**Kick-off memo: enclosed dry vacuum pump**

Makers of deposition tools need a backing pump that keeps oil out of their chambers and survives the dust and vapour that come back out. We will build an enclosed dry vacuum pump for them, 1,000 a year, at a works cost of 7,000 euros or less.

**Duty**
- At least 90 m³/h peak speed at 60 Hz, and 3 Pa or lower at the inlet, exhausting to atmosphere. It runs round the clock.
- The gas carries powder, and vapours that condense below 80 °C. Keep the compressing parts hotter than that. No oil, zinc or paint may touch the gas.

**Connections**
- Inlet ISO-F63, facing up, 529 mm above the floor. Outlet KF40, facing up, 310 mm above the floor and 723 mm behind the inlet. Both are ±2 mm, with the machine on its wheels. The foreline ends in a bellows.
- Power: 200 V three-phase, 50/60 Hz, 20 A circuit.
- Water: 15 to 25 °C, up to 7 bar, no more than 3 L/min.
- Nitrogen: 2 to 7 bar, no more than 35 L/min (standard).
- Cabinet extraction: 100 mm duct, its flange on four M5 on a 120 mm circle.

**Handling**
- No larger than 1,050 x 450 x 650 mm over everything, and no heavier than 270 kg.
- One person rolls it in and levels it on a floor up to 5 mm out. A crane can lift it.
- It travels by truck: allow 1 g in any direction.
- After an emergency stop it must not restart by itself. The isolator must take a padlock.

**Our means**
We have turning, milling, grinding, gear cutting, sheet metal, welding, coating, electrical assembly and a test bay. Our suppliers cover iron, steel and light-metal foundries, forging, plastics and rubber moulding, extrusion, pressing, tube work, heat treatment, circuit boards, and catalogue bearings, seals and vacuum fittings.

# The design

**What the duty asks of the machine**

1. **Several stages.** One stage moving 90 m³/h (0.025 m³/s) against atmosphere takes 101 kPa x 0.025 = 2.5 kW all the time, and can't hold 3 Pa. From 3 Pa to atmosphere is a ratio of about 34,000. Four stages would need 13.6 each; five need 8. I take five, with chambers 46, 32, 26, 24 and 22 mm wide, so that the last stage, which works against atmosphere, is small.

2. **Swept volume.** The first stage sweeps about 0.65 L a turn. At 3,500 rpm that is 0.65 x 3,500 x 60 / 1,000 = 136 m³/h, which leaves a third for back-leakage over the 90 required.

3. **Handling loads.** I design for 240 kg. Two lifting eyes carry 1,200 N each. Four castors carry 60 kg each, or 120 kg if the machine rocks on two; they are rated for 125 kg. That takes the weight as central; where it lies has to be worked out, and stronger castors chosen if one gets more.

**Getting dust through five stages**

4. **One Roots stage, then four claw stages.** Five Roots stages would also fit the width, but each delivers at the bottom and draws at the top. Every joint would then need a cored passage round the chamber, which costs money and collects powder. Claws have ports in their end walls. I reverse each claw stage against the one before, so an outlet port lies directly in front of the next inlet port. Each is sunk 12 mm into an 18 mm wall, so they meet and powder goes straight through.

5. **Relief during pump-down.** While the inlet is near air pressure, the early stages deliver more than the later ones swallow. PTFE balls of 22 and 16 mm in stators 2 and 3 lift and pass the surplus along a 16 mm gallery to the exhaust.

**Keeping oil away from the inlet**

6. **Overhung shafts.** Bearings at both ends would be stiffer, but the front pair would need oil, seals and purge beside the inlet. Only 0.1 L/min of nitrogen leaking in there is 0.17 Pa·m³/s; at 0.025 m³/s that alone is 7 Pa. So both 42CrMo4 shafts hang from bearings behind the last stage, and the stack comes off forward without disturbing them. The price is bending: I estimate 0.14 mm of swing at the noses, to be tested. The radial gaps therefore grow from 0.20 mm at stage 5 to 0.35 mm at stage 1.

7. **Bearings and seals.** Each shaft has a 7210 and a 7206 angular contact bearing, back to back. From the gas side come a grooved labyrinth, a nitrogen-purged room, a dry-running PTFE lip, a space with a drain plug and an oil lip.

8. **Timing.** Helical gears of 48 teeth, module 2, on 100 mm centres turn the shafts 1:1. The driven gear is a rim bolted to a hub, so the rotors can be timed before its screws are tightened.

**Fitting between two fixed flanges**

9. **Built-in motor.** Bearings, gears and stages take 490 mm. With the inlet over the first stage, the outlet's axis is only 274 mm behind them, and its clamp takes 49 of these. A coupled catalogue motor of this power is typically longer than the rest, and the 450 mm limit leaves no room for it beside a body 296 mm wide. I put a bought cage rotor on the drive shaft, in a water-jacketed housing that adds 184 mm with its cover. It gives 9.6 N·m x 367 rad/s = 3.5 kW at about 14.5 A.

10. **Exhaust under the deck.** The gas leaves the stack from below, 486 mm ahead of the outlet. Between deck and rear bearer there are only 36 mm, too little for a 40 mm pipe, so it runs below the deck and rises at the rear. A drain plug empties the lowest run. A bellows separates the moving pump from the fixed pipe, and a folded guard covers the hot outlet.

11. **Rubber mounts with stops.** Four EPDM mounts carry the pump. A steel strap over each stops it after 2.5 mm sideways. The inlet flange has 10 mm of room in the top covers.

**Heat, water and nitrogen**

12. **Hot stators, cool bearings.** Water always flows through the motor jacket and bearing cooler. A thermostatic valve sends it through the coolers of stators 4 and 5 only when they are hot, and otherwise past them. At 2 L/min, 2.4 kW warms it by 2,400 / (0.033 x 4,190) = 17 K.

13. **Nitrogen on demand.** Restrictors give the seals 4 L/min, and a 0.25 mm jet bleeds about 1 L/min into the line that reads the exhaust's pressure. A solenoid adds 25 L/min of dilution only when the process needs it.

**Materials and processes at 1,000 a year**

- *Stators, exhaust housing, rotors:* ductile iron, sand-cast, then milled and bored. Rotors and chambers then grow alike. Castings also save most of the milling, which the cost aim calls for.
- *Bearing housing, gear case:* grey iron, sand-cast. All four bearing seats are bored in one set-up.
- *Gas pipes and valve:* 316L, bent, turned or milled, without coating.
- *Frame:* a folded 3 mm deck on two box rails, with welded posts and a screwed top frame.
- *Covers:* 1.5 mm steel, laser-cut or punched, and bent. Press tools wouldn't pay back. For the same reason the curved front cover is thermoformed ABS, not injection-moulded.
- *Motor housing:* aluminium, gravity die-cast and nickel-plated against the water.
- *Bought:* motor set, bearings, seals, bellows, KF clamps, castors, mounts, water and gas fittings, switchgear.

**Order of assembly**

1. Weld and coat the base; fit feet, castors and mounts.
2. Put shafts, seal plate, rear bearings and gears into the bearing housing.
3. Add the exhaust housing, then rotors and stators from stage 5 to stage 1. Time the gears on the first pair of claws while they lie open. Tighten four M12 rods.
4. Add gear case, motor, coolers, inlet and bearers.
5. Lower the pump onto its mounts; fit straps, exhaust pipe and bellows.
6. Fit top frame, gas module, electrical box, hoses and looms.
7. Fill with oil and test; fit covers, check valve and guard.

**Check against the brief**

- *Speed, 90 m³/h:* to be tested; 136 m³/h swept.
- *Round-the-clock duty:* to be tested; the life of bearings and seals is unproven.
- *Powder:* to be tested, above all in the exhaust's lowest run, where it can settle.
- *Ultimate, 3 Pa:* missed. With ports 16 mm wide I estimate about 10 Pa hot, because of the wide gaps and only 1.85 mm of land between ports and claw hubs. Halving the gaps would help, but risks contact. So the ports are 12 mm wide, which leaves 3.85 mm of land but chokes the flow more. Whether that reaches 3 Pa and still moves 90 m³/h has to be worked out before release.
- *Size:* met; 922 x 397 x 564 mm over stop button, screw heads and eyes, and 570 high with the feet fully down, within 1,050 x 450 x 650.
- *Mass:* met; 240 kg against 270.
- *Flanges:* met on nominal sizes; the outlet is 310 mm high and 723 mm behind the inlet. The inlet stands at 531 mm on unloaded mounts, and the pump's weight lowers it by about 2 mm, to 529. Made to 529, it would sink to 527, which is the limit. Whether ±2 mm covers the welds, the mounts' spread and their creep has to be added up.
- *20 A circuit:* to be tested at 50 and 60 Hz. With ports 16 mm wide, gas torque would reach about 9 N·m as the inlet passes 600 mbar, before friction, against 9.6 rated. At 12 mm they choke the flow more and the torque rises, so it has to be worked out together with the flow. Frequent pump-downs will load the motor hard.
- *Compressing parts above 80 °C:* to be tested; I expect 90 to 130 °C. The exhaust pipe is unheated, so vapour can condense there. It needs heating or lagging.
- *Clean gas path:* missed. The materials comply, but the gear case vents through a mist filter into the exhaust, where traces of oil can meet the gas. The buyer has to say whether his extraction duct may take gas that passes the seals; if it may, the vent must lead there instead. The seals' tightness is unproven too.
- *Water:* missed. At 3 L/min it runs at only 2 m/s through 5.6 mm bores, so 7 bar drives more through; the supply needs a flow regulator for 2 L/min, which isn't in the model yet.
- *Nitrogen:* to be tested; designed for 30 L/min of the 35 allowed.
- *Duct:* met; 100 mm grille, four M5 on 120 mm.
- *Rolling in:* to be tested; one person has to push 240 kg on 50 mm wheels.
- *Levelling, 5 mm:* met with 1 mm to spare; the feet reach 6 mm below the wheels.
- *Crane:* to be tested. Under a straight pull the lifting bars see 78 N·m at the eye's hole, over 1,200 mm³, or 65 MPa. The frame's joints and the balance on two eyes are unproven.
- *1 g transport:* to be tested. Straps of 4 mm S235 would see about 130 MPa if all four shared the load, but one alone would see 4 x 130 = 520 MPa and yield. So they are 6 mm S355MC, on M6x12 screws: one alone then sees 520 x (4/6)² = 231 MPa, below the 355 at yield.
- *No self-restart:* met; a self-holding relay waits for the reset button.
- *Padlock:* to be tested. The isolator takes one, but the shackle has to reach it through a 48 x 40 mm window. It also sits under a pull-off cap in the top cover, which makes it slower to reach. The buyer has to say whether that will do; if not, it must move outside.
- *7,000 euros:* not costed; parts and hours have to be added up before release.

The model that follows still vents the gear case into the exhaust. I won't release it until the vent is settled, the water's regulator is drawn and the flow through the ports is worked out.

design.py (build123d, millimetres) builds the pieces and their assembly, and ends with product, the parts list, where each made piece names the folder of its shop programs. Its other words: bodies: what moves as one, the first standing still; joins: how the copies of a body hold; joints: a tree, each at 0 in the pose drawn; after: joints that move first; holds_by: the pair that keeps a setting, or hand, or load; loose: taken away before the rest moves; stops: copies that meet at the end of a range; couples: gears, screws, belts and cables; rolls: how it runs on the floor; cables: drawn only; order: each copy with the way it comes from, and how far; show: about six seconds of the product at work; gas: the working gas of a hot-air engine; along: threaded on before the wire is fixed; tube: a soft hose that may be pinched shut; yearly: how many are made in a year; spec: the ratings, loads, sizes and flows of such a product; drives: what moves each axis; tools: tool points with their payload; harnesses: wires and cables with their ends, holds and runs, cut to length; fills: oil, gas, sand, potting or vacuum in a vessel, not drawn; tolerances: datums, sizes and fits that matter, by piece. Part 1 of 8:

FILE: design.py
"""Enclosed five-stage dry vacuum pump: one Roots and four reversed claw stages on two cantilevered shafts."""

from cmath import phase, rect
from math import acos, asin, cos, degrees, pi, radians, sin, sqrt, tan

from build123d import *


# Cabinet. x is counted from the centre line, y from the rear panel's face, z from the floor.
HALF_WIDTH, TOP_Z, DECK_Z, SKIRT_Z = 195, 526, 108, 92
FRONT_Y, NOSE_Y = 745, 784  # seat and crown of the front cover
SKIN_T, FRAME_T, DECK_T, POST_T = 1.5, 2, 3, 4  # each sheet is bent to an inside radius of its thickness
EDGE_BREAK = 0.2  # the panels' cut edges are brushed before coating
BEND_EDGE, SHORT_EDGE, TAB_EDGE = 5, 15, 22  # the break isn't drawn in fasteners' holes, nor on bends, reliefs and tabs up to these lengths
POST_X = HALF_WIDTH - SKIN_T
DECK_X = POST_X - POST_T
DECK_Y = (3, FRONT_Y - POST_T)
WEB_X = DECK_X - FRAME_T
PIPE_GAP_X, PIPE_GAP_Z = 51.5, 127  # opening for the exhaust pipe
ELBOW_GAP_X, ELBOW_GAP_Y, BELLOWS_GAP_W, OIL_GAP_D = 48, (295, 438), 40, 32
RAIL_X, RAIL_Y, RAIL_W, RAIL_H, RAIL_WALL = 145, (90, 650), 70, 30, 3
RAIL_Z = DECK_Z - DECK_T - RAIL_H
UPRIGHT_W, UPRIGHT_Y, UPRIGHT_Z = 40, (28, 385), (96, 522)
FRONT_POST_LEG, FRONT_POST_Y = 30, 726
FRAME_SCREW_Z = (455, 505)
SIDE_SCREW_Z, SIDE_SCREW_OFFSET = (140, 479), -12
FRONT_SCREW_X, FRONT_SCREW_Z = 183, (125, 310, 492)
TOP_RAIL_Z, TOP_RAIL_END, TOP_RAIL_EDGE = 388, 738, 171
WINDOW_X, WINDOW_Z = (-153.5, 171), 425.5  # where the electrical box shows
TIE, TIE_WALL, TIE_Y, FRONT_TIE_Z = 20, 2, (45, 232), 480
EYE_X, EYE_Y, EYE_SEAT_Z, EYE_OUTER, EYE_INNER, EYE_RISE = 104, (435, 335), 514, 44, 20, 28
LIFT_BAR_W, LIFT_BAR_H = 30, 20
STAY_W, STAY_T, STAY_L, STAY_X = 15, 3, 120, (-160, 62, -30)  # flat bars that the looms are tied to

# Feet and castors
FOOT_X, FOOT_Y, FOOT_CLEAR = 154, (39, 700), 22
FOOT_THREAD, FOOT_RISE, FOOT_TRAVEL, STEM_L, STEM_SEAT_D, STEM_SEAT_L = 16, 15, 28, 119, 12, 38.5
FOOT_CLIP, PAD_CLIP = (23, 12, 1.3), (12, 6, 0.7)  # DIN 6799: outside, groove, thickness
FOOT_CLIP_Z = DECK_Z + FOOT_TRAVEL
FOOT_BOSS_D, FOOT_BOSS_H = 35, 22
PAD_D, PAD_RIM, PAD_H = 74, 5, 10
WHEEL_D, WHEEL_WAIST_D, WHEEL_HUB_D, WHEEL_H, WHEEL_WAIST_H = 85, 75, 50, 43, 21
WHEEL_RIM = 4  # an even wall for the mould
WHEEL_WALL, WHEEL_RIBS, WHEEL_RIB = 3, 6, (2, 14, 0.8)  # a rib's root, height and fillet
TENON_D, TENON_L, PAD_PLAY, PAD_RECESS, WHEEL_CLEAR = 8, 9, 0.2, (30, 4), 0.5  # the stem turns in the pad, which stands still on the floor
STEM_Z, PAD_CLIP_Z = FOOT_CLEAR + PAD_H - TENON_L, FOOT_CLEAR + PAD_RECESS[1] - PAD_PLAY - PAD_CLIP[2]
WHEEL_BOSS_H = STEM_SEAT_L - TENON_L - WHEEL_CLEAR
CASTOR_Y, CASTOR_PLATE, CASTOR_HOLES, CASTOR_WHEEL, CASTOR_TREAD, CASTOR_TRAIL = (140, 600), 60, 48, 50, 28, 22
CASTOR_PAD, CASTOR_PAD_T, SCREW_TIP_HOLE = (64, 64, 5), 6, 8
CASTOR_Z = RAIL_Z - CASTOR_PAD_T

# Covers
SIDE_TOP_Z, RETURN_X, RETURN_TOP_Z, RETURN_FOOT_Z, RETURN_W, RETURN_CHAMFER = 523, -158, 387, 160, 10, 14
HANDLE_AT, HANDLE_CUT = (290, 345), (110, 36)
BAY_Y, BAY_L, SIDE_FLANGE_W = (sum(UPRIGHT_Y) / 2, 560), 300, 12  # the side covers' free spans between the posts
COVER_SEAL, COVER_SEAL_CORNER, COVER_SEAL_Z = (BAY_L, 9, 6), 3, 508  # free; the top rail squeezes it by a third
LIP_Z, LIP_RADIUS = 515, 3
LIP_SLOTS = ((-148, -141), (-134.5, -131), (-44, -38), (116, 120.5), (126.5, 134.5), (141.5, 145), (151.5, 167))
TOP_SCREW_X, TOP_SCREW_Y = 178, (22, 255, 490, 625, 661, 725)
EYE_OPENING, INLET_OPENING, TOP_SEAM = (72, 50), 150, 0.5  # the top cover parts at the inlet, and comes off with the foreline in place
HATCH, HATCH_AT = (100, 60, 4), (72, 173)  # over the isolator and the overload reset
GRILLE_Y, GRILLE_D, GRILLE_HOLE, GRILLE_PITCH, DUCT_CIRCLE = 500, 100, 7, 10, 120  # four M5 take the flange of the extraction duct
EAR_X, EAR_Z, EAR_R, PANEL_STEP_Z = (-192, 190), 475, 3, 391
PANEL_FOOT_X, PANEL_FOOT_Z = -73, (148, 172)
PANEL_SCREWS_HIGH, PANEL_SCREWS_LOW = ((-167.5, 410), (177, 396)), ((-132, 180), (166, 189))
SPARE_HOLE_D, SPARE_HOLES, SPARE_HOLE_LOW = 5, ((-181, 373), (-181, 340), (-84, 340)), (69.5, 179.5)
BLANK_AT, BLANK_CUT = (-121, 378), (15, 19)
DSUB_AT, DSUB_HOLES, DSUB_CUT, DSUB_NOTCH = (-126, 312), 33.3, (28.8, 11.4, 2), 3.2  # D-sub, shell size A, IEC 60807-3; its rear shell passes the panel
PANEL_PLUG_AT = (-160, 22, 270)  # the plug pair at which the rear panel parts from the loom
OIL_WINDOW_AT, OIL_WINDOW_D = (68, 211), 34
BRIDGES, BRIDGE_H, BRIDGE_RAMP = ((-97, 192, 47, 12), (-161, 154, 44, 6), (-105.5, 154, 44, 6)), 4, 4  # x, z, length, width of the tie bridges
SERVICE_X, SERVICE_TOP_Z = (-156, 186.5), 197
SERVICE_FOOT_Y, SERVICE_SCREWS = 26, [(x, 19) for x in (-135, -68, 128, 172)]
SERVICE_HOLES = ((-86.5, 126, 14), (181, 158, 5))
GAS_IN_AT, WATER_OUT_AT, WATER_IN_AT, TIE_MOUNT_AT, FRAME_EARTH_AT = (-105.5, 128), (74, 140), (104.5, 128), (143, 140), (164, 142)
TIE_MOUNT_HOLE = 5
FRONT_T, FRONT_RIM, FRONT_CURVE, FRONT_DRAFT, FRONT_CORNER, FRONT_BLEND = 3, 23, 900, 6, 30, 7
DASH_Z, DASH_Y, DASH_SIZE, DASH_DRAFT = 440, 760, (230, 70), 12
STOP_X, LAMP_X, TERMINAL_X, TERMINAL_CUT, STOP_TRAVEL = 80, (38, 18, -2), -60, (80, 44), 4
STOP_HOLE_D, LAMP_HOLE_D, TERMINAL_CORNER, RESET_DROP = 22.3, 12.2, 4, 21

# Outlet guard
GUARD_X, GUARD_Y, GUARD_TOP_Z, GUARD_KNEE_Z, GUARD_TOE = 48, -132, 291.5, 127, (-67, 53)
GUARD_HOLE_D, GUARD_SPLIT_Y, GUARD_TAB_X = 73, -75, 71
GUARD_TABS = {-1: (199, 287), 1: (240, 287)}
GUARD_SCREWS = ((-63, 276.5), (63, 276.5), (-63, 210))
GUARD_PLATE_SCREW, GUARD_SEAM = (38, -11), 0.5
GUARD_WELD_Y = GUARD_Y + 20
SHIELD_X, SHIELD_FLOOR_X, SHIELD_KNEE_Z, SHIELD_HEEL, SHIELD_SCREW = 73, 61, 89, (16, 40), (63, 118)
SHIELD_END_Y, SADDLE_Y, SADDLE_W, SADDLE_SCREW_X, PILLAR = 152, (140, 38), 25, 34, (8, 60, 8, 10)  # a pillar's flats, length, stud and thread
TRAY_X, TRAY_Y, TRAY_Z, TRAY_RAMP = 55, (155, 385), 35, 64  # the guard under bellows and elbow: half width, ends of its floor, underside, rise of its nose
TRAY_FLANGE_X, TRAY_FLANGES, TRAY_SCREW_X = 82, ((155, 285), (340, 440)), 72  # the oil drains between the flanges

# Electrical box
BOX_X, BOX_Z = (-150.5, 169.5), (428, 520)
BOX_Y, BOX_LEDGE = (2.5, 290), 14
BOX_FLOOR_Z = BOX_Z[0] + SKIN_T
FUSES = ((-128, 473.5), (-128, 453.5), (-102, 461))
XLR_AT, XLR_FLANGE, XLR_CUT, XLR_SCREW = ((-101.5, 493), (-71.5, 493)), (27, 37), 24, (8.5, 13.5)
DIN_SOCKET_AT, GREEN_SOCKET_AT, GREEN_SOCKET_CUT = (-71.5, 461), (-71.5, 440.5), (9, 15)
FUSE_COVER_AT, FUSE_COVER, FUSE_COVER_SCREWS = (-12, 474.5), (87, 34), 78
FUSE_BLOCK_CUT, FUSE_EARS, FUSE_EAR, FUSE_EAR_T = (60, 22), ((-37.5, -11), (37.5, 11)), 12, 3  # the cover hides the studs for the block's ears
BOX_EARTH_AT = (-9, 442)
POWER_AT, POWER_FLANGE, POWER_BODY, POWER_HOLES, POWER_CUT = (97.5, 487), (113, 43.5), (93, 43), (103, 32), (82, 35)  # size 16B housing
POWER_H, POWER_COVER_H, POWER_HINGE = 27, 15, (31, 22)
POWER_DEPTH = 14
TOUCH_AT, TOUCH_HOLES = (101.5, 485.5), (49, 52)
TOUCH_PLATE = (60, 63)
BOX_SCREW_X, RIVET_NUT_D, RIVET_NUT_HEAD, RIVET_NUT_L = (-125, 144), 7, 9, 12
BOX_SCREWS = [(x, y) for x in BOX_SCREW_X for y in TIE_Y]
LID_SCREWS = [(x, y) for x in (BOX_X[0] + 9, BOX_X[1] - 9) for y in (40, 260)]
BOARD_AT, BOARD, BOARD_HOLES, BOARD_T, BOARD_STANDOFF = (-72, 122), (120, 100), (110, 90), 1.6, 8
SUPPLY_AT, SUPPLY, SUPPLY_HOLES = (-58, 232), (99, 82, 30), (74, 62)
LOOM_BRIDGE_AT, LOOM_BRIDGE, LOOM_BRIDGE_FOOT = (SUPPLY_AT[0], 200), (103, 12, 38), 13  # clear span, width, height; it stands over the supply
LOOM_BRIDGE_TIES, TIE_SLOT, TIE_SLOT_PITCH = (-24, 24), (2.5, 5), 8
DIN_RAIL_X, DIN_RAIL_Y, DIN_RAIL_SCREW_X = (-2, 155), 175, (4, 149.5)  # 35 x 15 top-hat rail
END_STOP_X, BREAKER_X, STARTER_X, TERMINALS_X = (13, 123.6, 142), 93.9, 44.7, (19.1, 129.7, 135.9)
BREAKER, STARTER, RAIL_TERMINAL = (53.4, 85, 68, 45, 44, 3), (45, 110, 73, 60, 50, 4), (6.2, 47.7, 42, 33.4, 31.5, 1)  # width, height, depth, nose, shoulder, poles
BREAKER_WINDOW, OVERLOAD_WINDOW, OVERLOAD_Y = (48, 40, 2), (36, 16, 2), -18  # the lid bares handle, dial and reset, and covers the terminals
BOX_GLAND_AT, REAR_GLAND_AT, LOOM_GLANDS, GLAND_GRIP = (36, 72), (4, 70), ((-10, 478), (30, 478)), 20
BOND_STUD_AT, DECK_STUDS, TIE_BASE, TIE_BASE_H = (124, 262), ((25, 50), (0, 43)), 19, 4.5

# Each header of the control board, the parts that its loom serves, and their nets in the order of the pins
LOOMS = {
    "J1": {"supply": ("+24V_IN", "GND")},
    "J2": {"starter": ("STOP4", "STOP5", "COIL", "GND")},
    "J3": {"solenoid": ("+24V_PURGE", "PURGE_VALVE"), "purge": ("+24V_SENSE", "PURGE_BAR"), "flow": ("+24V_SENSE", "PURGE_FLOW", "GND"),
           "exhaust": ("+24V_SENSE", "EXHAUST_BAR", "STOP2", "STOP_GAS"), "probe": ("PT100", "GND"), "stator": ("STOP_GAS", "STOP3")},
    "J4": {"tool": ("RUN_IN", "RUN_RETURN", "RUNNING_A", "RUNNING_B", "HEALTHY_A", "HEALTHY_B"), "water": ("+24V_SENSE", "WATER"), "motor": ("STOP3", "STOP4")},
    "J5": {"keypad": ("+24V_DASH", "GND", "KEYPAD_A", "KEYPAD_B"), "running": ("+24V_DASH", "RUNNING_LAMP"), "warning": ("+24V_DASH", "WARNING_LAMP"),
           "alarm": ("+24V_DASH", "ALARM_LAMP"), "stop": ("+24V_STOP", "STOP1"), "reset": ("STOP5", "ARMED")},
    "J6": {"fuse": ("+24V_IN", "+24V"), "link": ("STOP1", "STOP2"), "gate": ("+24V_GATE", "GATE_VALVE", "+24V_GATE", "GATE_OPEN"),
           "accessory": ("+24V_AUX", "GND", "BUS_A", "BUS_B"), "network": ("BUS_A", "BUS_B")},
    "J7": {"fuses": ("+24V", "+24V_AUX", "+24V_GATE", "+24V_PURGE", "+24V_SENSE", "+24V_DASH", "+24V_STOP")},
}

# Pump body. Its pieces have x across, y up from the shafts, and z along the shafts toward the motor.
INLET_Y, INLET_Z, OUTLET_Y, OUTLET_Z = 643, 531, -80, 310  # the pump's weight lowers the inlet by 2, to 529
AXIS_Z, PITCH_R, TIP_R, GAP = 260, 50, 70, 0.15  # each rotor is a gap smaller than its true profile
BODY_W, BODY_H, BODY_CORNER, DRAFT, STOCK, CAST_FILLET, LEAD_IN = 296, 200, 40, 1, 3, 3, 0.5
BODY_TOP, BODY_BOTTOM = AXIS_Z + BODY_H / 2, AXIS_Z - BODY_H / 2
SHAFTS = ((-PITCH_R, 0), (PITCH_R, 0))
CHAMBER = {1: 46, 2: 32, 3: 26, 4: 24, 5: 22}  # width of each stage
# The radial gaps of tips and spacers grow with the overhang, for the shafts' bending, the stack's tolerances and rotors 40 K hotter than the stators.
RUNNING_GAP = {1: 0.35, 2: 0.3, 3: 0.25, 4: 0.22, 5: 0.2}
CHAMBER_D = {n: 2 * (TIP_R - GAP + gap) for n, gap in RUNNING_GAP.items()}
# The rear gap takes the tips' tilt (0.045), the walls' tilt (0.025) and their tolerance (0.025); the front gap takes these and the rotors' growth (0.1).
REAR_GAP, ROOTS_END_PLAY, CLAW_END_PLAY = 0.14, 0.42, 0.38  # cold; shims are chosen and spacers ground to set the rear gap, and the rotors grow forward
ROTOR_W = {n: CHAMBER[n] - (ROOTS_END_PLAY if n == 1 else CLAW_END_PLAY) for n in CHAMBER}
INLET_SIDE = {2: 1, 3: -1, 4: 1, 5: -1}  # the shaft round which each claw stage's inlet port runs
DILUTED = (3, 5)  # the stages that take nitrogen
WALL, END_WALL, STACK_Y = 18, 30, 432
STAGE_Y = {n: STACK_Y + sum(CHAMBER[k] + WALL for k in CHAMBER if k > n) for n in CHAMBER}
STATOR_L = {n: CHAMBER[n] + (END_WALL if n == 1 else WALL) for n in CHAMBER}
CLAW_TIP_ANGLE, CLAW_BACK_R, CLAW_LAND = 20, 25, 0.6
BALANCE_HOLES = ((22, 45, 36), (16, 37, 74), (16, 37, 108), (16, 37, 142))  # diameter, radius, angle
LOBE_HOLE_D, LOBE_HOLE_R, LOBE_WEB = 30, 46, 4  # the Roots lobes are hollowed from both faces; a web keeps the gas from passing
PORT_R, PORT_W, PORT_DEPTH, INLET_PORT = 40, 12, 12, (55, 260)  # angles run from the mesh, the way the rotor turns
OUTLET_PORT = {n: (170 if n == 5 else 100, 305) for n in INLET_SIDE}  # only the last stage compresses before its outlet opens
# Blow-off valves: while the inlet is near air pressure, a ball in stator 2 relieves the Roots stage's delivery, and one in stator 3 that of stage 2,
# along a gallery to the exhaust.
BLOW_OFF_Z, BLOW_OFF_BALL, BLOW_OFF_THROAT = {2: 28, 3: 27}, {2: 22, 3: 16}, {2: 14, 3: 10}
THROAT_RISE, THROAT_SEAT, THROAT_WALL = (45, 63), 1.5, 2.5  # its ends over the shafts, its chamfer, and the wall between it and the gallery
BYPASS_D, BYPASS_RISE, DOWNCOMER_D = 16, 64.5, 20
BYPASS_SLOT, BYPASS_SLOT_RISE = (34, 9), 68  # in stator 3 the gallery passes on both sides of the ball
SENSE_PORT = (-15, 9)  # in stator 3: nitrogen sweeps the gallery from here, and carries the exhaust's pressure back to its transmitter
ROOTS_PORT, ROOTS_PORT_DROP = (144, 24), 46
INLET_BORE, INLET_FOOT, INLET_SCREWS, FLANGE_CORNER = 50, (112, 84, 12), (90, 52), 10
NUT_ROOM_D, NUT_ROOM_DEPTH = 56, 18
SIDE_RIB_W, TIE_BOSS_Y, STATOR_FILLET = 32, 50, 6
NOSE_POCKET_R, NOSE_POCKET_DEPTH, NOSE_POCKETS, NOSE_RIB_W, NOSE_DRAFT = (38, 79), 14, 4, 9, 5  # pockets round each shaft
CORD, GROOVE_W, GROOVE_DEPTH, BODY_RING_R = 3, 4, 2.3, 77
TIE_BOLTS = [(x, y) for x in (-122, 122) for y in (-72, 72)]
DOWELS, DOWEL_D, DOWEL_L, DOWEL_DEPTH, DOWEL_SLOT = ((100, 84), (-100, -84), (-100, 84)), 8, 20, 11, (10, 8.02)
CASE_DOWELS = DOWELS[:2]
TIE_ROD_L, TIE_ROD_IN = 340, 20
PROBE_X, HOIST_X, HOIST_Z, BULB_DEPTH = -65, -40, 17, 18
BULB_STAGE, SWITCH_STAGE = 4, 5  # both sit in the right-hand ribs, far from the coolers; the switch is beside the last outlet
SIDE_SEAT_X, DILUTION_SEAT_D, RODDING_SEAT_D, RODDING_THREAD = BODY_W / 2 - 2, 20, 34, (26, 18)
LARGE_PLUG, LARGE_PLUG_RING = (26, 16, 31, 4, 12), (31, 26.2, 2)  # DIN 908 and DIN 7603
BLOW_OFF_PLUG, BLOW_OFF_RING, BLOW_OFF_THREAD = {2: LARGE_PLUG, 3: (20, 14, 25, 4, 10)}, {2: LARGE_PLUG_RING, 3: (24, 20.2, 1.5)}, {2: RODDING_THREAD, 3: (20, 16)}
EXHAUST_L, EXHAUST_PORT_DEPTH, EXHAUST_DROP, EXHAUST_CROSS_D, EXHAUST_BORE, EXHAUST_SCREW_X = 52, 28, 48, 24.5, 30, 32
PURGE_ROOM_D, PURGE_ROOM_L, PURGE_DRILL = 64, 12, 6
TELL_TALE_AT, TELL_TALE_D = (-55, -62.5), 5  # drains the space between gas seals and oil seals
HOUSING_L, HOUSING_RECESS, HOUSING_RECESS_R, HOUSING_ROOM_Z = 124, 14, 66, (38, 98)
ROOM_X, ROOM_Y, ROOM_COLUMN, ROOM_CORNER, ROOM_FILLET = 134, (-86, 80), (104, 54), 12, 6  # the oil room, and where the tie rods' columns stand in it
ROOM_WEB_Y, ROOM_WEB_W = (-24, 60), 18
HOUSING_WINDOW, OIL_SLOT, OIL_SLOT_DROP, DRAIN_X, BEARING_SHOULDER_D = (130, 36), (120, 20), 58, 70, 81
OIL_TUBE_D, OIL_TUBE_SEAT, OIL_TUBE_RISE, OIL_TUBE_L, OIL_TUBE_MOUTH = 14, (12, 16), 50, 48, (10, 43)
OIL_GALLERY_D, OIL_DRAIN_D, OIL_PLUG_THREAD = 8.5, 12, 16
SEAL_PLATE_R, SEAL_PLATE_T, BEARING_PROUD, OIL_WAY_W, OIL_WAY_DEPTH = HOUSING_RECESS_R - 0.05, 13, 0.2, 8, 3
PLATE_RING_Z, RECESS_LEAD_IN, SCREW_RING = -7.5, 1, (10, 6.2, 1)
SEAL_PLATE_SCREWS = [(sx * x, sy * y) for x, y in ((97, 27), (40, 53)) for sx in (-1, 1) for sy in (-1, 1)]
CASE_L, CASE_FLANGE, CASE_WALL, FILL_X, FILL_TOP, FILL_BOSS_W, SPOT_FACE = 62, 14, 10, 58, 90, 42, 2
EXHAUST_Y = STACK_Y - EXHAUST_L / 2
HOUSING_Y = STACK_Y - EXHAUST_L
SUMP_Y = HOUSING_Y - sum(HOUSING_ROOM_Z) / 2
CASE_Y = HOUSING_Y - HOUSING_L
MOTOR_Y = CASE_Y - CASE_L
SIGHT_Y, SIGHT_TUBE_D, SIGHT_BORE, SIGHT_THREAD, SIGHT_SOCKET, SIGHT_FLATS = 22, 28, 12, 20, 12, (24, 20, 36)  # flats: across, from and to the rear end
MOUNT_X, MOUNT_Y, MOUNT_PAD, MOUNT_PAD_H = 162, (269, 583), (40, 124, 5), 6
BEARER, BEARER_SCREW_X, HEAT_BREAK = (364, 50, 10), 85, (30, 10.5, 6)  # a laminate washer on each side of a bearer keeps the mounts near 65 C
MOUNT_Z, BEARER_TOP = DECK_Z + MOUNT_PAD_H, BODY_BOTTOM - HEAT_BREAK[2]
BEARER_Z = BEARER_TOP - BEARER[2]
# A snubber strap bridges each end of a bearer, whose bush stands free in its hole. The pump's weight opens the gap under the strap by 2 more.
SNUBBER_W, SNUBBER_T, SNUBBER_SPAN, SNUBBER_SCREW_Y, SNUBBER_GAP, SNUBBER_TRAVEL, SNUBBER_BUSH = 36, 6, 62, 52, 1, 2.5, (20, 8.4, 13)

# Shafts, bearings and gears. Stations are counted from the last chamber's rear wall toward the motor.
# Each shaft's bearings stand back to back under a solid preload, their pressure centres 140 apart. In a pump-down from air the running shaft swings
# 0.14 mm at the nose, and 0.12, 0.09, 0.07 and 0.05 in the walls of stators 2 to 5; the first critical speed is about 11,500 rpm.
FRONT_BEARING, REAR_BEARING = (50, 90, 20, 12.4, 15), (30, 62, 16, 9.92, 12)  # 7210 and 7206: bore, outside, width, ball, balls
BEARING_GRIP = 0.02  # m5 seats
SHAFT_SEAL, MOTOR_SEAL, PRELOAD_RING = (60, 80, 8), (28, 40, 7), (REAR_BEARING[1] - 0.2, 54, 3)
CIRCLIP, CIRCLIP_GROOVE = (2, 5.5, 7.3, 2.5, 8.1), (65, 2.15)  # DIN 472: thickness, width, lug, hole, gap; diameter, width
ROTOR_NUT, BEARING_NUT, GEAR_NUT = (35, 52, 12), (50, 70, 14), (30, 45, 12)  # fine threads
FINE_PITCH, THREAD_RELIEF, UNDERCUT, SEAT_PLAY = 1.5, (2.3, 3), (0.6, 2), 0.02  # DIN 76 and DIN 509: off the diameter, width
CENTRE_HOLE = ((4.25, 0), (2, 3.9), (2, 7.7), (0, 8.9))  # DIN 332 A 4 x 8.5: radius, depth
ROOTS_BORE, CLAW_BORE, COLLAR_D, COLLAR_END, SHIM_T = 40, 45, 55, 34, 1
WAIST_D, REAR_SHOULDER = 47, (37, 12)
ROTOR_BORE = {n: ROOTS_BORE if n == 1 else CLAW_BORE for n in CHAMBER}
WALL_BORE = {n: COLLAR_D + 2 * RUNNING_GAP[n] for n in INLET_SIDE}
SPACER_L = WALL + CLAW_END_PLAY
LABYRINTH_BORE, LABYRINTH, LABYRINTH_GROOVE = COLLAR_D + 0.3, (10, 15, 20, 25), (58, 2)  # the grooves are in the housing: diameter, width
KEY_SUNK, KEYWAY_RISE, KEYWAY_FILLET, KEYWAY_BAND = 4, 3.3, 0.2, 0.012  # DIN 6885, with close flanks for the timing
FRONT_BEARING_Z = EXHAUST_L + HOUSING_RECESS - BEARING_PROUD
HUB_Z = EXHAUST_L + HOUSING_L
REAR_BEARING_Z = HUB_Z - REAR_BEARING[2]
PRELOAD_Z = REAR_BEARING_Z - PRELOAD_RING[2]
ROTOR_Z = {n: STACK_Y - STAGE_Y[n] - REAR_GAP - ROTOR_W[n] / 2 for n in CHAMBER}
ROTOR_NUT_Z = ROTOR_Z[1] - ROTOR_W[1] / 2
MODULE, TEETH, PRESSURE_ANGLE, BACKLASH, GEAR_W, GEAR_Z, GEAR_KEY_Z, GEAR_NUT_Z = 2, 48, 20, 0.12, 20, 189, 196, 213
HELIX = degrees(acos(MODULE * TEETH / (2 * PITCH_R)))
GEAR_LEAD = 2 * pi * PITCH_R / tan(radians(HELIX))
HUB_D, HUB_NOSE_D, HUB_SPIGOT_D, HUB_FLANGE_D, HUB_FLANGE_T = 45, 40, 46, 76, 7
RIM_SCREW_R, RIM_HOLE_D, COUNTERBORE_6 = 31, 7, (11, 6.5)
THROWER_D, THROWER_T = 124, 2

# Motor. z is counted from the gear case's rear face.
CORE_D, CORE_BORE, AIR_GAP, CORE_Z, CORE_L, MOTOR_SEAT_D = 150, 77, 0.5, 30, 80, 25
SLOTS, SLOT_R, SLOT_W, SLOT_MOUTH = 24, (40, 56), (5.5, 9.5), 2.4
END_WINDING_R, END_WINDING_L, POTTING_L = (40, 64), 22, 25
LEAD_W, LEAD_T, LEAD_R, LEAD_BLOCK = 24, 5, 42, (10, 25)  # the winding's leads and their terminal block
BARS, BAR_D, BAR_R, CAGE_RING_R, CAGE_RING_L = 18, 6.5, 33.5, (24, 37.5), 10
BARREL_D, BARREL_L, MOTOR_FLANGE_T, REGISTER_D, REGISTER_L, WATER_ROOT_D = 172, 140, 12, 146, 3, 166
JACKET_D, JACKET_BOSS_D, JACKET_BOSS_R, JACKET_RINGS, LUG_W, CORE_GRIP = 182, 26, 100, (21, 118), 22, 0.1
MOTOR_SCREWS = [(100 * cos(radians(a)), 100 * sin(radians(a))) for a in (60, 120, 240, 300)]
END_SCREWS = [(80.5 * cos(radians(a)), 80.5 * sin(radians(a))) for a in (45, 135, 225, 315)]
END_COVER_T, HOOD, HOOD_WALL, HOOD_GLAND_Z, MOTOR_SWITCH_DROP = 8, (60, 66, 44), 5, 25, 45
END_WASHER_D, END_WASHER_T, MOTOR_EARTH_AT = 36, 8, (56, 0)

# Inlet, exhaust, water and nitrogen
ISO63_D, ISO63_T, ISO63_RECESS, ISO63_CIRCLE = 130, 12, (70, 4.5), 110  # ISO-F63
KF40_D, KF40_RIM, KF40_RECESS, KF40_NECK, KF40_TAPER = 55, 3, (41.2, 2.5), 44.5, 15  # KF40
RISER_D, PIPE_D, PIPE_WALL, SOCKET, SLIP = 70, 40, 2, 4, 0.1
BELLOWS_L, BELLOWS_D, BELLOWS_WALL, BELLOWS_PITCH, BELLOWS_WAVES = 130, 52, 0.3, 6, 16  # between the pump on its mounts and the pipe on the deck
BELLOWS_CUFF, BELLOWS_LINER = 12, (28, 27)  # the liner carries dust past the convolutions
PIPE_DRAIN_Y, DRAIN_BOSS, DRAIN_SPIGOT_D, DRAIN_GAP_D = 90, (16, 15), 12, 22  # condensate is let out of the pipe's lowest run, through a hole in the shield
KF40_GAP, STUB_L, STUB_WELD = 3.9, 30, 5  # the pipe ends just under the face of its flange, and is welded from inside
PIPE_Z, PIPE_BEND, ELBOW_BEND, ELBOW_LEG, EXHAUST_FLANGE = 78, 80, 60, 85, (84, 48, 10)
VALVE_Z, VALVE_D, VALVE_ROOM, VALVE_THROAT, VALVE_SEAT_Z, VALVE_FLOOR_Z = 200, 68, 52, 26, 20, 26
BALL_PLAY, FLUTES, FLUTE_D = 2, 6, 16  # the ball grows 0.6 in its guide bore at 150 C; the gas passes it through flutes
VALVE_FLATS, CUP_FLATS_Z, OUTLET_FLATS_Z = 65, (26, 42), (62, 78)  # for two spanners
VALVE_JOINT_Z, VALVE_THREAD_Z, VALVE_SPIGOT_D, VALVE_THREAD, SPIDER_T, BALL_D = 51, (61, 74), 62, 60, 5, 40
SPIDER_ARM, SPIDER_HUB_D = 6, 14  # they stop the ball, with about 600 N, when the inlet opens on air
VALVE_CONE_Z = (82, 96)
CUP_NECK_Z = 10  # room for the clamp
STUB_Y, STUB_Z = EXHAUST_Y - ELBOW_LEG - STUB_WELD, VALVE_Z - KF40_GAP
BELLOWS_Y = STUB_Y - KF40_GAP - BELLOWS_L
PIPE_RUN, PIPE_RISE = BELLOWS_Y - OUTLET_Y, STUB_Z - STUB_WELD - PIPE_Z
BALL_Z = VALVE_Z + VALVE_SEAT_Z - VALVE_THROAT / 2 + BALL_D / sqrt(2)
BALL_LIFT = VALVE_Z + VALVE_THREAD_Z[1] - BALL_D / 2 - BALL_Z
BLOW_OFF_AT = {n: (0, STAGE_Y[n - 1] - z, AXIS_Z + THROAT_RISE[1] - THROAT_SEAT - BLOW_OFF_THROAT[n] / 2 + BLOW_OFF_BALL[n] / sqrt(2)) for n, z in BLOW_OFF_Z.items()}
BLOW_OFF_LIFT = {n: BODY_TOP + BLOW_OFF_RING[n][2] - BLOW_OFF_PLUG[n][1] - BLOW_OFF_BALL[n] / 2 - BLOW_OFF_AT[n][2] for n in BLOW_OFF_Z}
COOLER, COOLER_SCREWS, STATOR_COOLER, STATOR_COOLER_SCREWS = (160, 75, 16), (120, 62), (160, 35, 16), (110, 22)
WATER_TUBE, TUBE_BEND, TUBE_X, BOND_PLAY = (8, 1), 20, (-84, 133), 0.1  # a stainless hairpin: outside and wall, radius, centre of the bend and ends
# Each hot stator has a block on top and one underneath, on one tube that goes round its left side, so that the stack stays straight.
STATOR_COOLER_Y, STATOR_TUBE_X = {5: STAGE_Y[4] - TUBE_BEND, 4: STAGE_Y[4] + TUBE_BEND}, -176
TUBE_RISE = (BODY_H + COOLER[2]) / 2
WINDOW_RING = [size + 10 for size in HOUSING_WINDOW]  # the cooler lies metal to metal round its O-ring
MANIFOLD, MANIFOLD_AT = (195, 50, 36), (470, 390)  # length, height, thickness; its rear lower corner on the left top rail
SEAL_GALLERY, DILUTION_GALLERY, GALLERY_D, BRANCH_D = 35, 13, 6, 5
SEAL_OUTLETS, DILUTION_OUTLETS, SOLENOID_NOSE = (18, 52), (96, 120), (8, 24)
GAS_SENSOR_X, SOLENOID_X, SENSE_X, JET_X, JET_THREAD, MANIFOLD_SCREWS = 75, 145, 175, 165, 9, ((12, 13), (165, 24))
G18, G14 = 9.73, 13.16  # G1/8 and G1/4
PITCH = {3: 0.5, 4: 0.7, 5: 0.8, 6: 1, 8: 1.25, 10: 1.5, 12: 1.75, 16: 2, G18: 0.907, G14: 1.337}
TAP_DEPTH = {4: 7, 5: 13, 6: 13, 8: 16, 10: 19, 12: 22, G18: 8, G14: 13}  # of blind threads
REAM_STOCK, COUNTERSINK_5 = 0.25, 11.2
CLEAR = {3: 3.4, 4: 4.5, 5: 5.5, 6: 6.6, 8: 9, 10: 11, 12: 13.5, 16: 18}

X, Y, Z = Vector(1, 0, 0), Vector(0, 1, 0), Vector(0, 0, 1)
UP = (Align.CENTER, Align.CENTER, Align.MIN)
CUT, KEEP = Mode.SUBTRACT, Mode.INTERSECT
SIDES = (-1, 1)
FAR = 1000


# Features

def datum(x=0, y=0, z=0):
    """Within it, features are given in the cabinet's coordinates, and the piece's origin lies at this point."""
    return Locations((-x, -y, -z))


def section_plane(axis, at):
    """The sketch plane square to an axis: (y, z) for x, (x, z) for y, (x, y) for z."""
    return {"x": Plane.YZ.offset(at), "y": Plane.XZ.offset(-at), "z": Plane.XY.offset(at)}[axis]


def push(sketch, axis, start, end, mode=Mode.ADD):
    """Extrudes a sketch along an axis."""
    way = {"x": X, "y": Y, "z": Z}[axis] * (end - start)
    add([Solid.extrude(section_plane(axis, start).from_local_coords(face), way) for face in sketch.faces()], mode=mode)


def outline(*corners):
    """A sketch through corners (u, v), or (u, v, radius) for rounded ones."""
    with BuildSketch() as sketch:
        Polygon(*[corner[:2] for corner in corners], align=None)
        for u, v, radius in (corner for corner in corners if len(corner) == 3):
            fillet(sketch.vertices().sort_by_distance((u, v, 0))[0], radius)
    return sketch.sketch


def rectangles(size, *places):
    """A sketch of rectangles (width, height), or (width, height, corner radius)."""
    with BuildSketch() as sketch, Locations(*(places or [(0, 0)])):
        RectangleRounded(*size) if len(size) == 3 else Rectangle(*size)
    return sketch.sketch


def circles(d, *places):
    with BuildSketch() as sketch, Locations(*(places or [(0, 0)])):
        Circle(d / 2)
    return sketch.sketch


def slots(length, width, *places, angle=0):
    with BuildSketch() as sketch, Locations(*(places or [(0, 0)])):
        SlotOverall(length, width, rotation=angle)
    return sketch.sketch


def hexagon(flats, *places):
    with BuildSketch() as sketch, Locations(*(places or [(0, 0)])):
        RegularPolygon(flats / 2, 6, major_radius=False)
    return sketch.sketch


def grid(spacing, centre=(0, 0)):
    """The four corners of a hole pattern."""
    return [(centre[0] + i * spacing[0] / 2, centre[1] + j * spacing[1] / 2) for i in SIDES for j in SIDES]


def slab(xs, ys, zs, mode=Mode.ADD):
    with Locations((sum(xs) / 2, sum(ys) / 2, sum(zs) / 2)):
        Box(abs(xs[1] - xs[0]), abs(ys[1] - ys[0]), abs(zs[1] - zs[0]), mode=mode)


def turn(*profile, mode=Mode.ADD):
    """Revolves corners (r, z) about z."""
    revolve(Plane.XZ * outline(*profile), Axis.Z, mode=mode)


def steps(*lengths, mode=Mode.ADD):
    """Cylinders on the z axis, each (diameter, from, to)."""
    for d, start, end in lengths:
        push(circles(d), "z", start, end, mode)


def drill(d, depth, way, *mouths):
    add([Solid.make_cylinder(d / 2, depth, Plane(mouth, z_dir=way)) for mouth in mouths], mode=CUT)


def tap(d, way, *mouths, depth=None):
    """Blind threads, drilled three pitches deeper."""
    depth = depth or TAP_DEPTH[d]
    drill(d, depth, way, *mouths)
    drill(round(d - PITCH[d], 1), depth + 3 * PITCH[d], way, *mouths)


def ream(d, depth, way, *mouths):
    """Blind reamed holes; the drill goes a little deeper."""
    drill(d, depth, way, *mouths)
    drill(d - REAM_STOCK, depth + 1, way, *mouths)
    add([Solid.make_cone((d - REAM_STOCK) / 2, 0, 0.3 * (d - REAM_STOCK), Plane(Vector(mouth) + way * (depth + 1), z_dir=way)) for mouth in mouths], mode=CUT)


def drafted(sketch, start, end, angle=DRAFT, mode=Mode.ADD):
    """Extrudes a sketch along z, narrowing as a pattern does."""
    rising = Solid.extrude_taper(sketch.face(), Z * abs(end - start), angle)
    add((rising if end > start else rising.mirror(Plane.XY)).moved(Pos(Z=start)), mode=mode)


def level_edges(part, z):
    """The edges that lie flat at this height."""
    return part.edges().filter_by(lambda edge: all(abs((edge @ share).Z - z) < 0.001 for share in (0, 0.3, 1)))


def blended(radius, *sketches):
    """The sketches as one, with the corners between them rounded."""
    def sharp(corner):
        a, b = [edge % end for edge in sketch.edges() for end in (0, 1) if (edge @ end - corner.center()).length < 0.001]
        return a.cross(b).length > 0.01

    with BuildSketch() as sketch:
        add(sketches)
        fillet(sketch.vertices().filter_by(sharp), radius)
    return sketch.sketch


def folded(axis, start, end, t, *line, radius=None):
    """Bent sheet, extruded along an axis. The line is one face with sharp corners; the metal lies to its left."""
    points, radius = [complex(*point) for point in line], radius or t
    ways = [(b - a) / abs(b - a) for a, b in zip(points, points[1:])]
    near, far = [], []
    for point, before, after in zip(points, [ways[0], *ways], [*ways, ways[-1]]):
        bend = after / before
        twin = point + 1j * t * (before + after) / (1 + bend.real)
        radii = ((), ()) if before == after else ((radius + t,), (radius,)) if bend.imag > 0 else ((radius,), (radius + t,))
        near.append((point.real, point.imag, *radii[0]))
        far.append((twin.real, twin.imag, *radii[1]))
    push(outline(*near, *far[::-1]), axis, start, end)


def break_edges(panel, size, which=lambda edge: edge.length > SHORT_EDGE):
    """Breaks a panel's cut edges on both faces. Size 0 leaves the panel as it comes off the brake."""
    if size:
        normals = {}
        for face in panel.faces():
            for edge in face.edges().filter_by(which):
                normals.setdefault(edge, []).append(face.normal_at(edge @ 0.5))
        chamfer([edge for edge, pair in normals.items() if len(pair) == 2 and abs(pair[0].dot(pair[1])) < 0.01], size)


def polar(r, angle):
    return rect(r, radians(angle))


def xy(points):
    return [(point.real, point.imag) for point in points]


def spread(start, end, count):
    return [start + (end - start) * k / (count - 1) for k in range(count)]


# Base and frame

FEET = [(side * FOOT_X, y) for y in FOOT_Y for side in SIDES]
CASTORS = [(side * RAIL_X, y) for y in CASTOR_Y for side in SIDES]
MOUNTS = [(side * MOUNT_X, y) for y in MOUNT_Y for side in SIDES]
SNUBBER_HOLES = [(0, side * SNUBBER_SCREW_Y) for side in SIDES]
SNUBBER_SCREWS = [(x, y + v) for x, y in MOUNTS for _, v in SNUBBER_HOLES]
TRAY_SCREWS = [(side * TRAY_SCREW_X, sum(span) / 2) for span in TRAY_FLANGES for side in SIDES]
SIDE_SCREWS = [(y, z) for y in (*(y + SIDE_SCREW_OFFSET for y in UPRIGHT_Y), FRONT_POST_Y) for z in SIDE_SCREW_Z]
FRAME_SCREWS = [(y, z) for y in (*UPRIGHT_Y, FRONT_POST_Y) for z in FRAME_SCREW_Z]
MANIFOLD_NUTS = [(MANIFOLD_AT[0] + u, MANIFOLD_AT[1] + v) for u, v in MANIFOLD_SCREWS]
TIES = [*((y, BOX_Z[0] - TIE / 2) for y in TIE_Y), (FRONT_POST_Y, FRONT_TIE_Z)]
TOP_SCREWS = [(side * TOP_SCREW_X, y) for side in SIDES for y in TOP_SCREW_Y]
FRONT_SCREWS = [(side * FRONT_SCREW_X, z) for side in SIDES for z in FRONT_SCREW_Z]
EYES = [(side * EYE_X, y) for side, y in zip(SIDES, EYE_Y)]
SHIELD_SCREWS = [(side * SHIELD_SCREW[0], SHIELD_SCREW[1]) for side in SIDES]
SADDLE_SCREWS = [(side * SADDLE_SCREW_X, y) for y in SADDLE_Y for side in SIDES]
PILLARS, SADDLE_FOOT_Z = SADDLE_SCREWS[:2], DECK_Z - DECK_T - FRAME_T
DUCT_NUTS = xy(1j * GRILLE_Y + polar(DUCT_CIRCLE / 2, a) for a in range(45, 360, 90))
GUARD_PLATE_SCREWS = [(side * GUARD_PLATE_SCREW[0], GUARD_PLATE_SCREW[1]) for side in SIDES]


def make_deck(edge=EDGE_BREAK):
    (rear_y, front_y), bend = DECK_Y, 2 * DECK_T
    with BuildPart() as deck, datum(z=DECK_Z):
        folded("y", rear_y + bend, front_y - bend, DECK_T, (DECK_X, SKIRT_Z), (DECK_X, DECK_Z), (-DECK_X, DECK_Z), (-DECK_X, SKIRT_Z))
        folded("x", bend - DECK_X, DECK_X - bend, DECK_T, (front_y, SKIRT_Z), (front_y, DECK_Z), (rear_y, DECK_Z), (rear_y, SKIRT_Z))
        for side in SIDES:  # the side skirts run out to the corners
            slab((side * DECK_X, side * (DECK_X - DECK_T)), DECK_Y, (SKIRT_Z, DECK_Z - bend))
        slab((-PIPE_GAP_X, PIPE_GAP_X), (0, rear_y + 2 * bend), (0, FAR), CUT)
        for holes in (rectangles((2 * ELBOW_GAP_X, ELBOW_GAP_Y[1] - ELBOW_GAP_Y[0], 10), (0, sum(ELBOW_GAP_Y) / 2)),
                      rectangles((BELLOWS_GAP_W, BELLOWS_L, 10), (0, BELLOWS_Y + BELLOWS_L / 2)), circles(OIL_GAP_D, (DRAIN_X, SUMP_Y))):
            push(holes, "z", 0, FAR, CUT)
        break_edges(deck, edge)
        for holes in (circles(CLEAR[FOOT_THREAD], *FEET), circles(CLEAR[10], *MOUNTS), circles(SCREW_TIP_HOLE, *SNUBBER_SCREWS),
                      circles(CLINCH[5][1], *SERVICE_SCREWS, *SADDLE_SCREWS, *TRAY_SCREWS), circles(5, *DECK_STUDS)):
            push(holes, "z", 0, FAR, CUT)
    return deck.part


def make_castor_rail():
    with BuildPart() as rail, datum(y=RAIL_Y[0]):
        push(rectangles((RAIL_W, RAIL_H, 2 * RAIL_WALL), (0, RAIL_H / 2)), "y", *RAIL_Y)
        push(rectangles((RAIL_W - 2 * RAIL_WALL, RAIL_H - 2 * RAIL_WALL, RAIL_WALL), (0, RAIL_H / 2)), "y", *RAIL_Y, CUT)
        push(circles(SCREW_TIP_HOLE, *[hole for y in CASTOR_Y for hole in grid((CASTOR_HOLES, CASTOR_HOLES), (0, y))]), "z", 0, RAIL_WALL, CUT)
        # room for the mounts' studs, on both sides so that one rail serves left and right
        push(circles(CLEAR[10], *[(side * (MOUNT_X - RAIL_X), y) for side in SIDES for y in MOUNT_Y]), "z", RAIL_H - RAIL_WALL, RAIL_H, CUT)
    return rail.part


def make_castor_pad():
    with BuildPart() as pad:
        push(rectangles(CASTOR_PAD), "z", 0, CASTOR_PAD_T)
        push(circles(6, *grid((CASTOR_HOLES, CASTOR_HOLES))), "z", 0, CASTOR_PAD_T, CUT)
    return pad.part


def make_ring(outer, inner, height, edge=0):
    with BuildPart() as ring:
        Cylinder(outer / 2, height, align=UP)
        if edge:
            chamfer(ring.edges().filter_by(GeomType.CIRCLE), edge)
        Cylinder(inner / 2, height, align=UP, mode=CUT)
    return ring.part


def make_mount_pad():
    with BuildPart() as pad:
        push(rectangles(MOUNT_PAD), "z", 0, MOUNT_PAD_H)
        push(circles(RUBBER_BUFFER_THREAD) + circles(6, *SNUBBER_HOLES), "z", 0, MOUNT_PAD_H, CUT)
    return pad.part


SNUBBER_H = BEARER_TOP + SNUBBER_GAP - MOUNT_Z


def make_snubber_strap():
    """Stops the pump sideways, lengthwise and upward when it is rolled or shipped, and holds it if a mount lets go."""
    leg, foot = SNUBBER_SPAN / 2, MOUNT_PAD[1] / 2
    with BuildPart() as strap:
        folded("x", -SNUBBER_W / 2, SNUBBER_W / 2, SNUBBER_T, (-foot, 0), (-leg, 0), (-leg, SNUBBER_H), (leg, SNUBBER_H), (leg, 0), (foot, 0))
        push(circles(SNUBBER_BUSH[0] + 2 * SNUBBER_TRAVEL) + circles(CLEAR[6], *SNUBBER_HOLES), "z", 0, FAR, CUT)
    return strap.part


def make_snubber_bush():
    return make_ring(*SNUBBER_BUSH, LEAD_IN)


def make_heat_break():
    return make_ring(*HEAT_BREAK)


def make_foot_boss():
    return make_ring(FOOT_BOSS_D, FOOT_THREAD, FOOT_BOSS_H, 0.5)


def frame_screw_holes(x, y):
    with Locations(*[Plane((x, y, z), z_dir=X) for z in FRAME_SCREW_Z]):
        CounterSinkHole(CLEAR[5] / 2, COUNTERSINK_5 / 2, POST_T, counter_sink_angle=90)


def make_upright():
    with BuildPart() as upright, datum(z=UPRIGHT_Z[0]):
        push(rectangles((POST_T, UPRIGHT_W)), "z", *UPRIGHT_Z)
        frame_screw_holes(POST_T / 2, 0)
        push(circles(5, *[(side * SIDE_SCREW_OFFSET, z) for side in SIDES for z in SIDE_SCREW_Z]), "x", -POST_T, POST_T, CUT)  # it serves on either side
    return upright.part


def make_front_post_right():
    with BuildPart() as post, datum(POST_X, FRONT_Y, UPRIGHT_Z[0]):
        slab((DECK_X, POST_X), (FRONT_Y - FRONT_POST_LEG, FRONT_Y), UPRIGHT_Z)
        slab((POST_X - FRONT_POST_LEG, POST_X), (DECK_Y[1], FRONT_Y), UPRIGHT_Z)
        frame_screw_holes(POST_X, FRONT_POST_Y)
        push(circles(5, *[(FRONT_POST_Y, z) for z in SIDE_SCREW_Z]), "x", DECK_X, POST_X, CUT)
        push(circles(5, *[(FRONT_SCREW_X, z) for z in FRONT_SCREW_Z]), "y", DECK_Y[1], FRONT_Y, CUT)
    return post.part


def make_front_post_left():
    with BuildPart() as post:
        add(make_front_post_right())
        mirror(about=Plane.YZ, mode=Mode.REPLACE)
    return post.part


def top_rail(side, edge):
    """A deep web with a ledge for the top cover; its rear end turns in beside the electrical box."""
    top, bend, x = TOP_Z - SKIN_T, 2 * FRAME_T, side * DECK_X
    window = WINDOW_X[side > 0]
    with BuildPart() as rail, datum(x, 0, top):
        folded("y", SKIN_T + bend, TOP_RAIL_END, FRAME_T, *[(x, TOP_RAIL_Z), (x, top), (side * TOP_RAIL_EDGE, top)][::side])
        folded("z", TOP_RAIL_Z, top - bend, FRAME_T, *[(window, SKIN_T), (x, SKIN_T), (x, TOP_RAIL_END)][::side])
        slab((window, x - side * bend), (SKIN_T, SKIN_T + FRAME_T), (TOP_RAIL_Z, TOP_Z))
        break_edges(rail, edge)
        push(circles(CLINCH[5][1], PANEL_SCREWS_HIGH[side > 0]), "y", 0, bend, CUT)
        push(circles(CLINCH[5][1], *TOP_SCREWS), "z", top - FRAME_T, top, CUT)
        push(circles(CLINCH[5][1], *FRAME_SCREWS), "x", side * WEB_X, x, CUT)
        push(circles(CLEAR[8], *SIDE_SCREWS), "x", side * WEB_X, x, CUT)
        if side < 0:
            push(circles(CLINCH[5][1], *MANIFOLD_NUTS), "x", side * WEB_X, x, CUT)
    return rail.part


def make_top_rail_left(edge=EDGE_BREAK):
    return top_rail(-1, edge)


def make_top_rail_right(edge=EDGE_BREAK):
    return top_rail(1, edge)

def make_cross_tie():
    with BuildPart() as tie:
        push(rectangles((TIE, TIE, 2 * TIE_WALL)), "x", -WEB_X, WEB_X)
        push(rectangles((TIE - 2 * TIE_WALL, TIE - 2 * TIE_WALL, TIE_WALL)), "x", -WEB_X, WEB_X, CUT)
        with Locations(*[(x, 0, TIE / 2) for x in BOX_SCREW_X]):
            CounterSinkHole(RIVET_NUT_D / 2, RIVET_NUT_HEAD / 2, TIE_WALL, counter_sink_angle=90)
    return tie.part


def make_lifting_bar():
    with BuildPart() as bar:
        push(rectangles((2 * WEB_X, LIFT_BAR_W)), "z", -LIFT_BAR_H, 0)
        drill(12, LIFT_BAR_H, -Z, (EYE_X, 0, 0))
    return bar.part


def make_loom_stay():
    with BuildPart() as stay:
        push(rectangles((STAY_W, STAY_T)), "z", 0, STAY_L)
    return stay.part


def make_bearer():
    with BuildPart() as bearer:
        Box(*BEARER, align=UP)
        for d, x in ((CLEAR[10], BEARER_SCREW_X), (CLEAR[8] + 1, MOUNT_X)):
            push(circles(d, (-x, 0), (x, 0)), "z", 0, BEARER[2], CUT)
    return bearer.part


STEM_KNURL_D = STEM_SEAT_D + 0.05  # the seat is knurled where it grips the handwheel
STEM_SEAT = [(TENON_D / 2 - LEAD_IN, 0), (TENON_D / 2, LEAD_IN), (TENON_D / 2, TENON_L), (STEM_KNURL_D / 2 - LEAD_IN, TENON_L), (STEM_KNURL_D / 2, TENON_L + 1),
             (STEM_KNURL_D / 2, STEM_SEAT_L), (FOOT_THREAD / 2 - 1, STEM_SEAT_L), (FOOT_THREAD / 2, STEM_SEAT_L + 1)]
STEM_TIP = [(FOOT_THREAD / 2, STEM_L - 1.5), (FOOT_THREAD / 2 - 1.5, STEM_L)]
STEM_GROOVE, TENON_GROOVE = ((z - STEM_Z, z - STEM_Z + clip[2] + 0.05) for z, clip in ((FOOT_CLIP_Z, FOOT_CLIP), (PAD_CLIP_Z, PAD_CLIP)))
PAD_PROFILE = [(PAD_D / 2, 0, 1), (PAD_D / 2, PAD_RIM, 3), (WHEEL_HUB_D / 2 - 3, PAD_H)]


def make_foot_stem():
    with BuildPart() as stem:
        turn((0, 0), *STEM_SEAT, *STEM_TIP, (0, STEM_L))
        for clip, groove in ((FOOT_CLIP, STEM_GROOVE), (PAD_CLIP, TENON_GROOVE)):
            push(circles(clip[0]) - circles(clip[1]), "z", *groove, CUT)
    return stem.part


def make_foot_pad():
    with BuildPart() as pad:
        turn((0, 0), *PAD_PROFILE, (0, PAD_H))
        steps((TENON_D + PAD_PLAY, 0, PAD_H), (PAD_RECESS[0], 0, PAD_RECESS[1]), mode=CUT)
    return pad.part


def make_foot_handwheel():
    top, waist, hub, wall = WHEEL_D / 2, WHEEL_WAIST_D / 2, WHEEL_HUB_D / 2, WHEEL_WALL
    boss_r, boss_h, (rib_t, rib_h, rib_fillet) = STEM_SEAT_D / 2 + wall, WHEEL_BOSS_H, WHEEL_RIB
    with BuildPart() as wheel:
        turn((STEM_SEAT_D / 2, 0), (hub - 2, 0, 3), (hub, WHEEL_WAIST_H - 3, 2), (waist, WHEEL_WAIST_H, 4), (top, WHEEL_H, 1.5),
             (top - WHEEL_RIM, WHEEL_H + 1, 1), (waist - wall, WHEEL_WAIST_H + wall, 2), (hub - wall, WHEEL_WAIST_H, 3), (hub - 2 - wall, wall, 1.2),
             (boss_r + 0.3, wall, 1.2), (boss_r, boss_h), (STEM_SEAT_D / 2, boss_h))
        with BuildSketch(Plane.XY.offset(wall - 0.5)):  # ribs from the boss to the cup
            with PolarLocations((boss_r + hub - wall) / 2 - 0.5, WHEEL_RIBS, 180 / WHEEL_RIBS):
                Rectangle(hub - wall - boss_r + 1, rib_t)
        extrude(amount=rib_h, taper=0.6)
        fillet(wheel.edges(Select.NEW), rib_fillet)
    return wheel.part
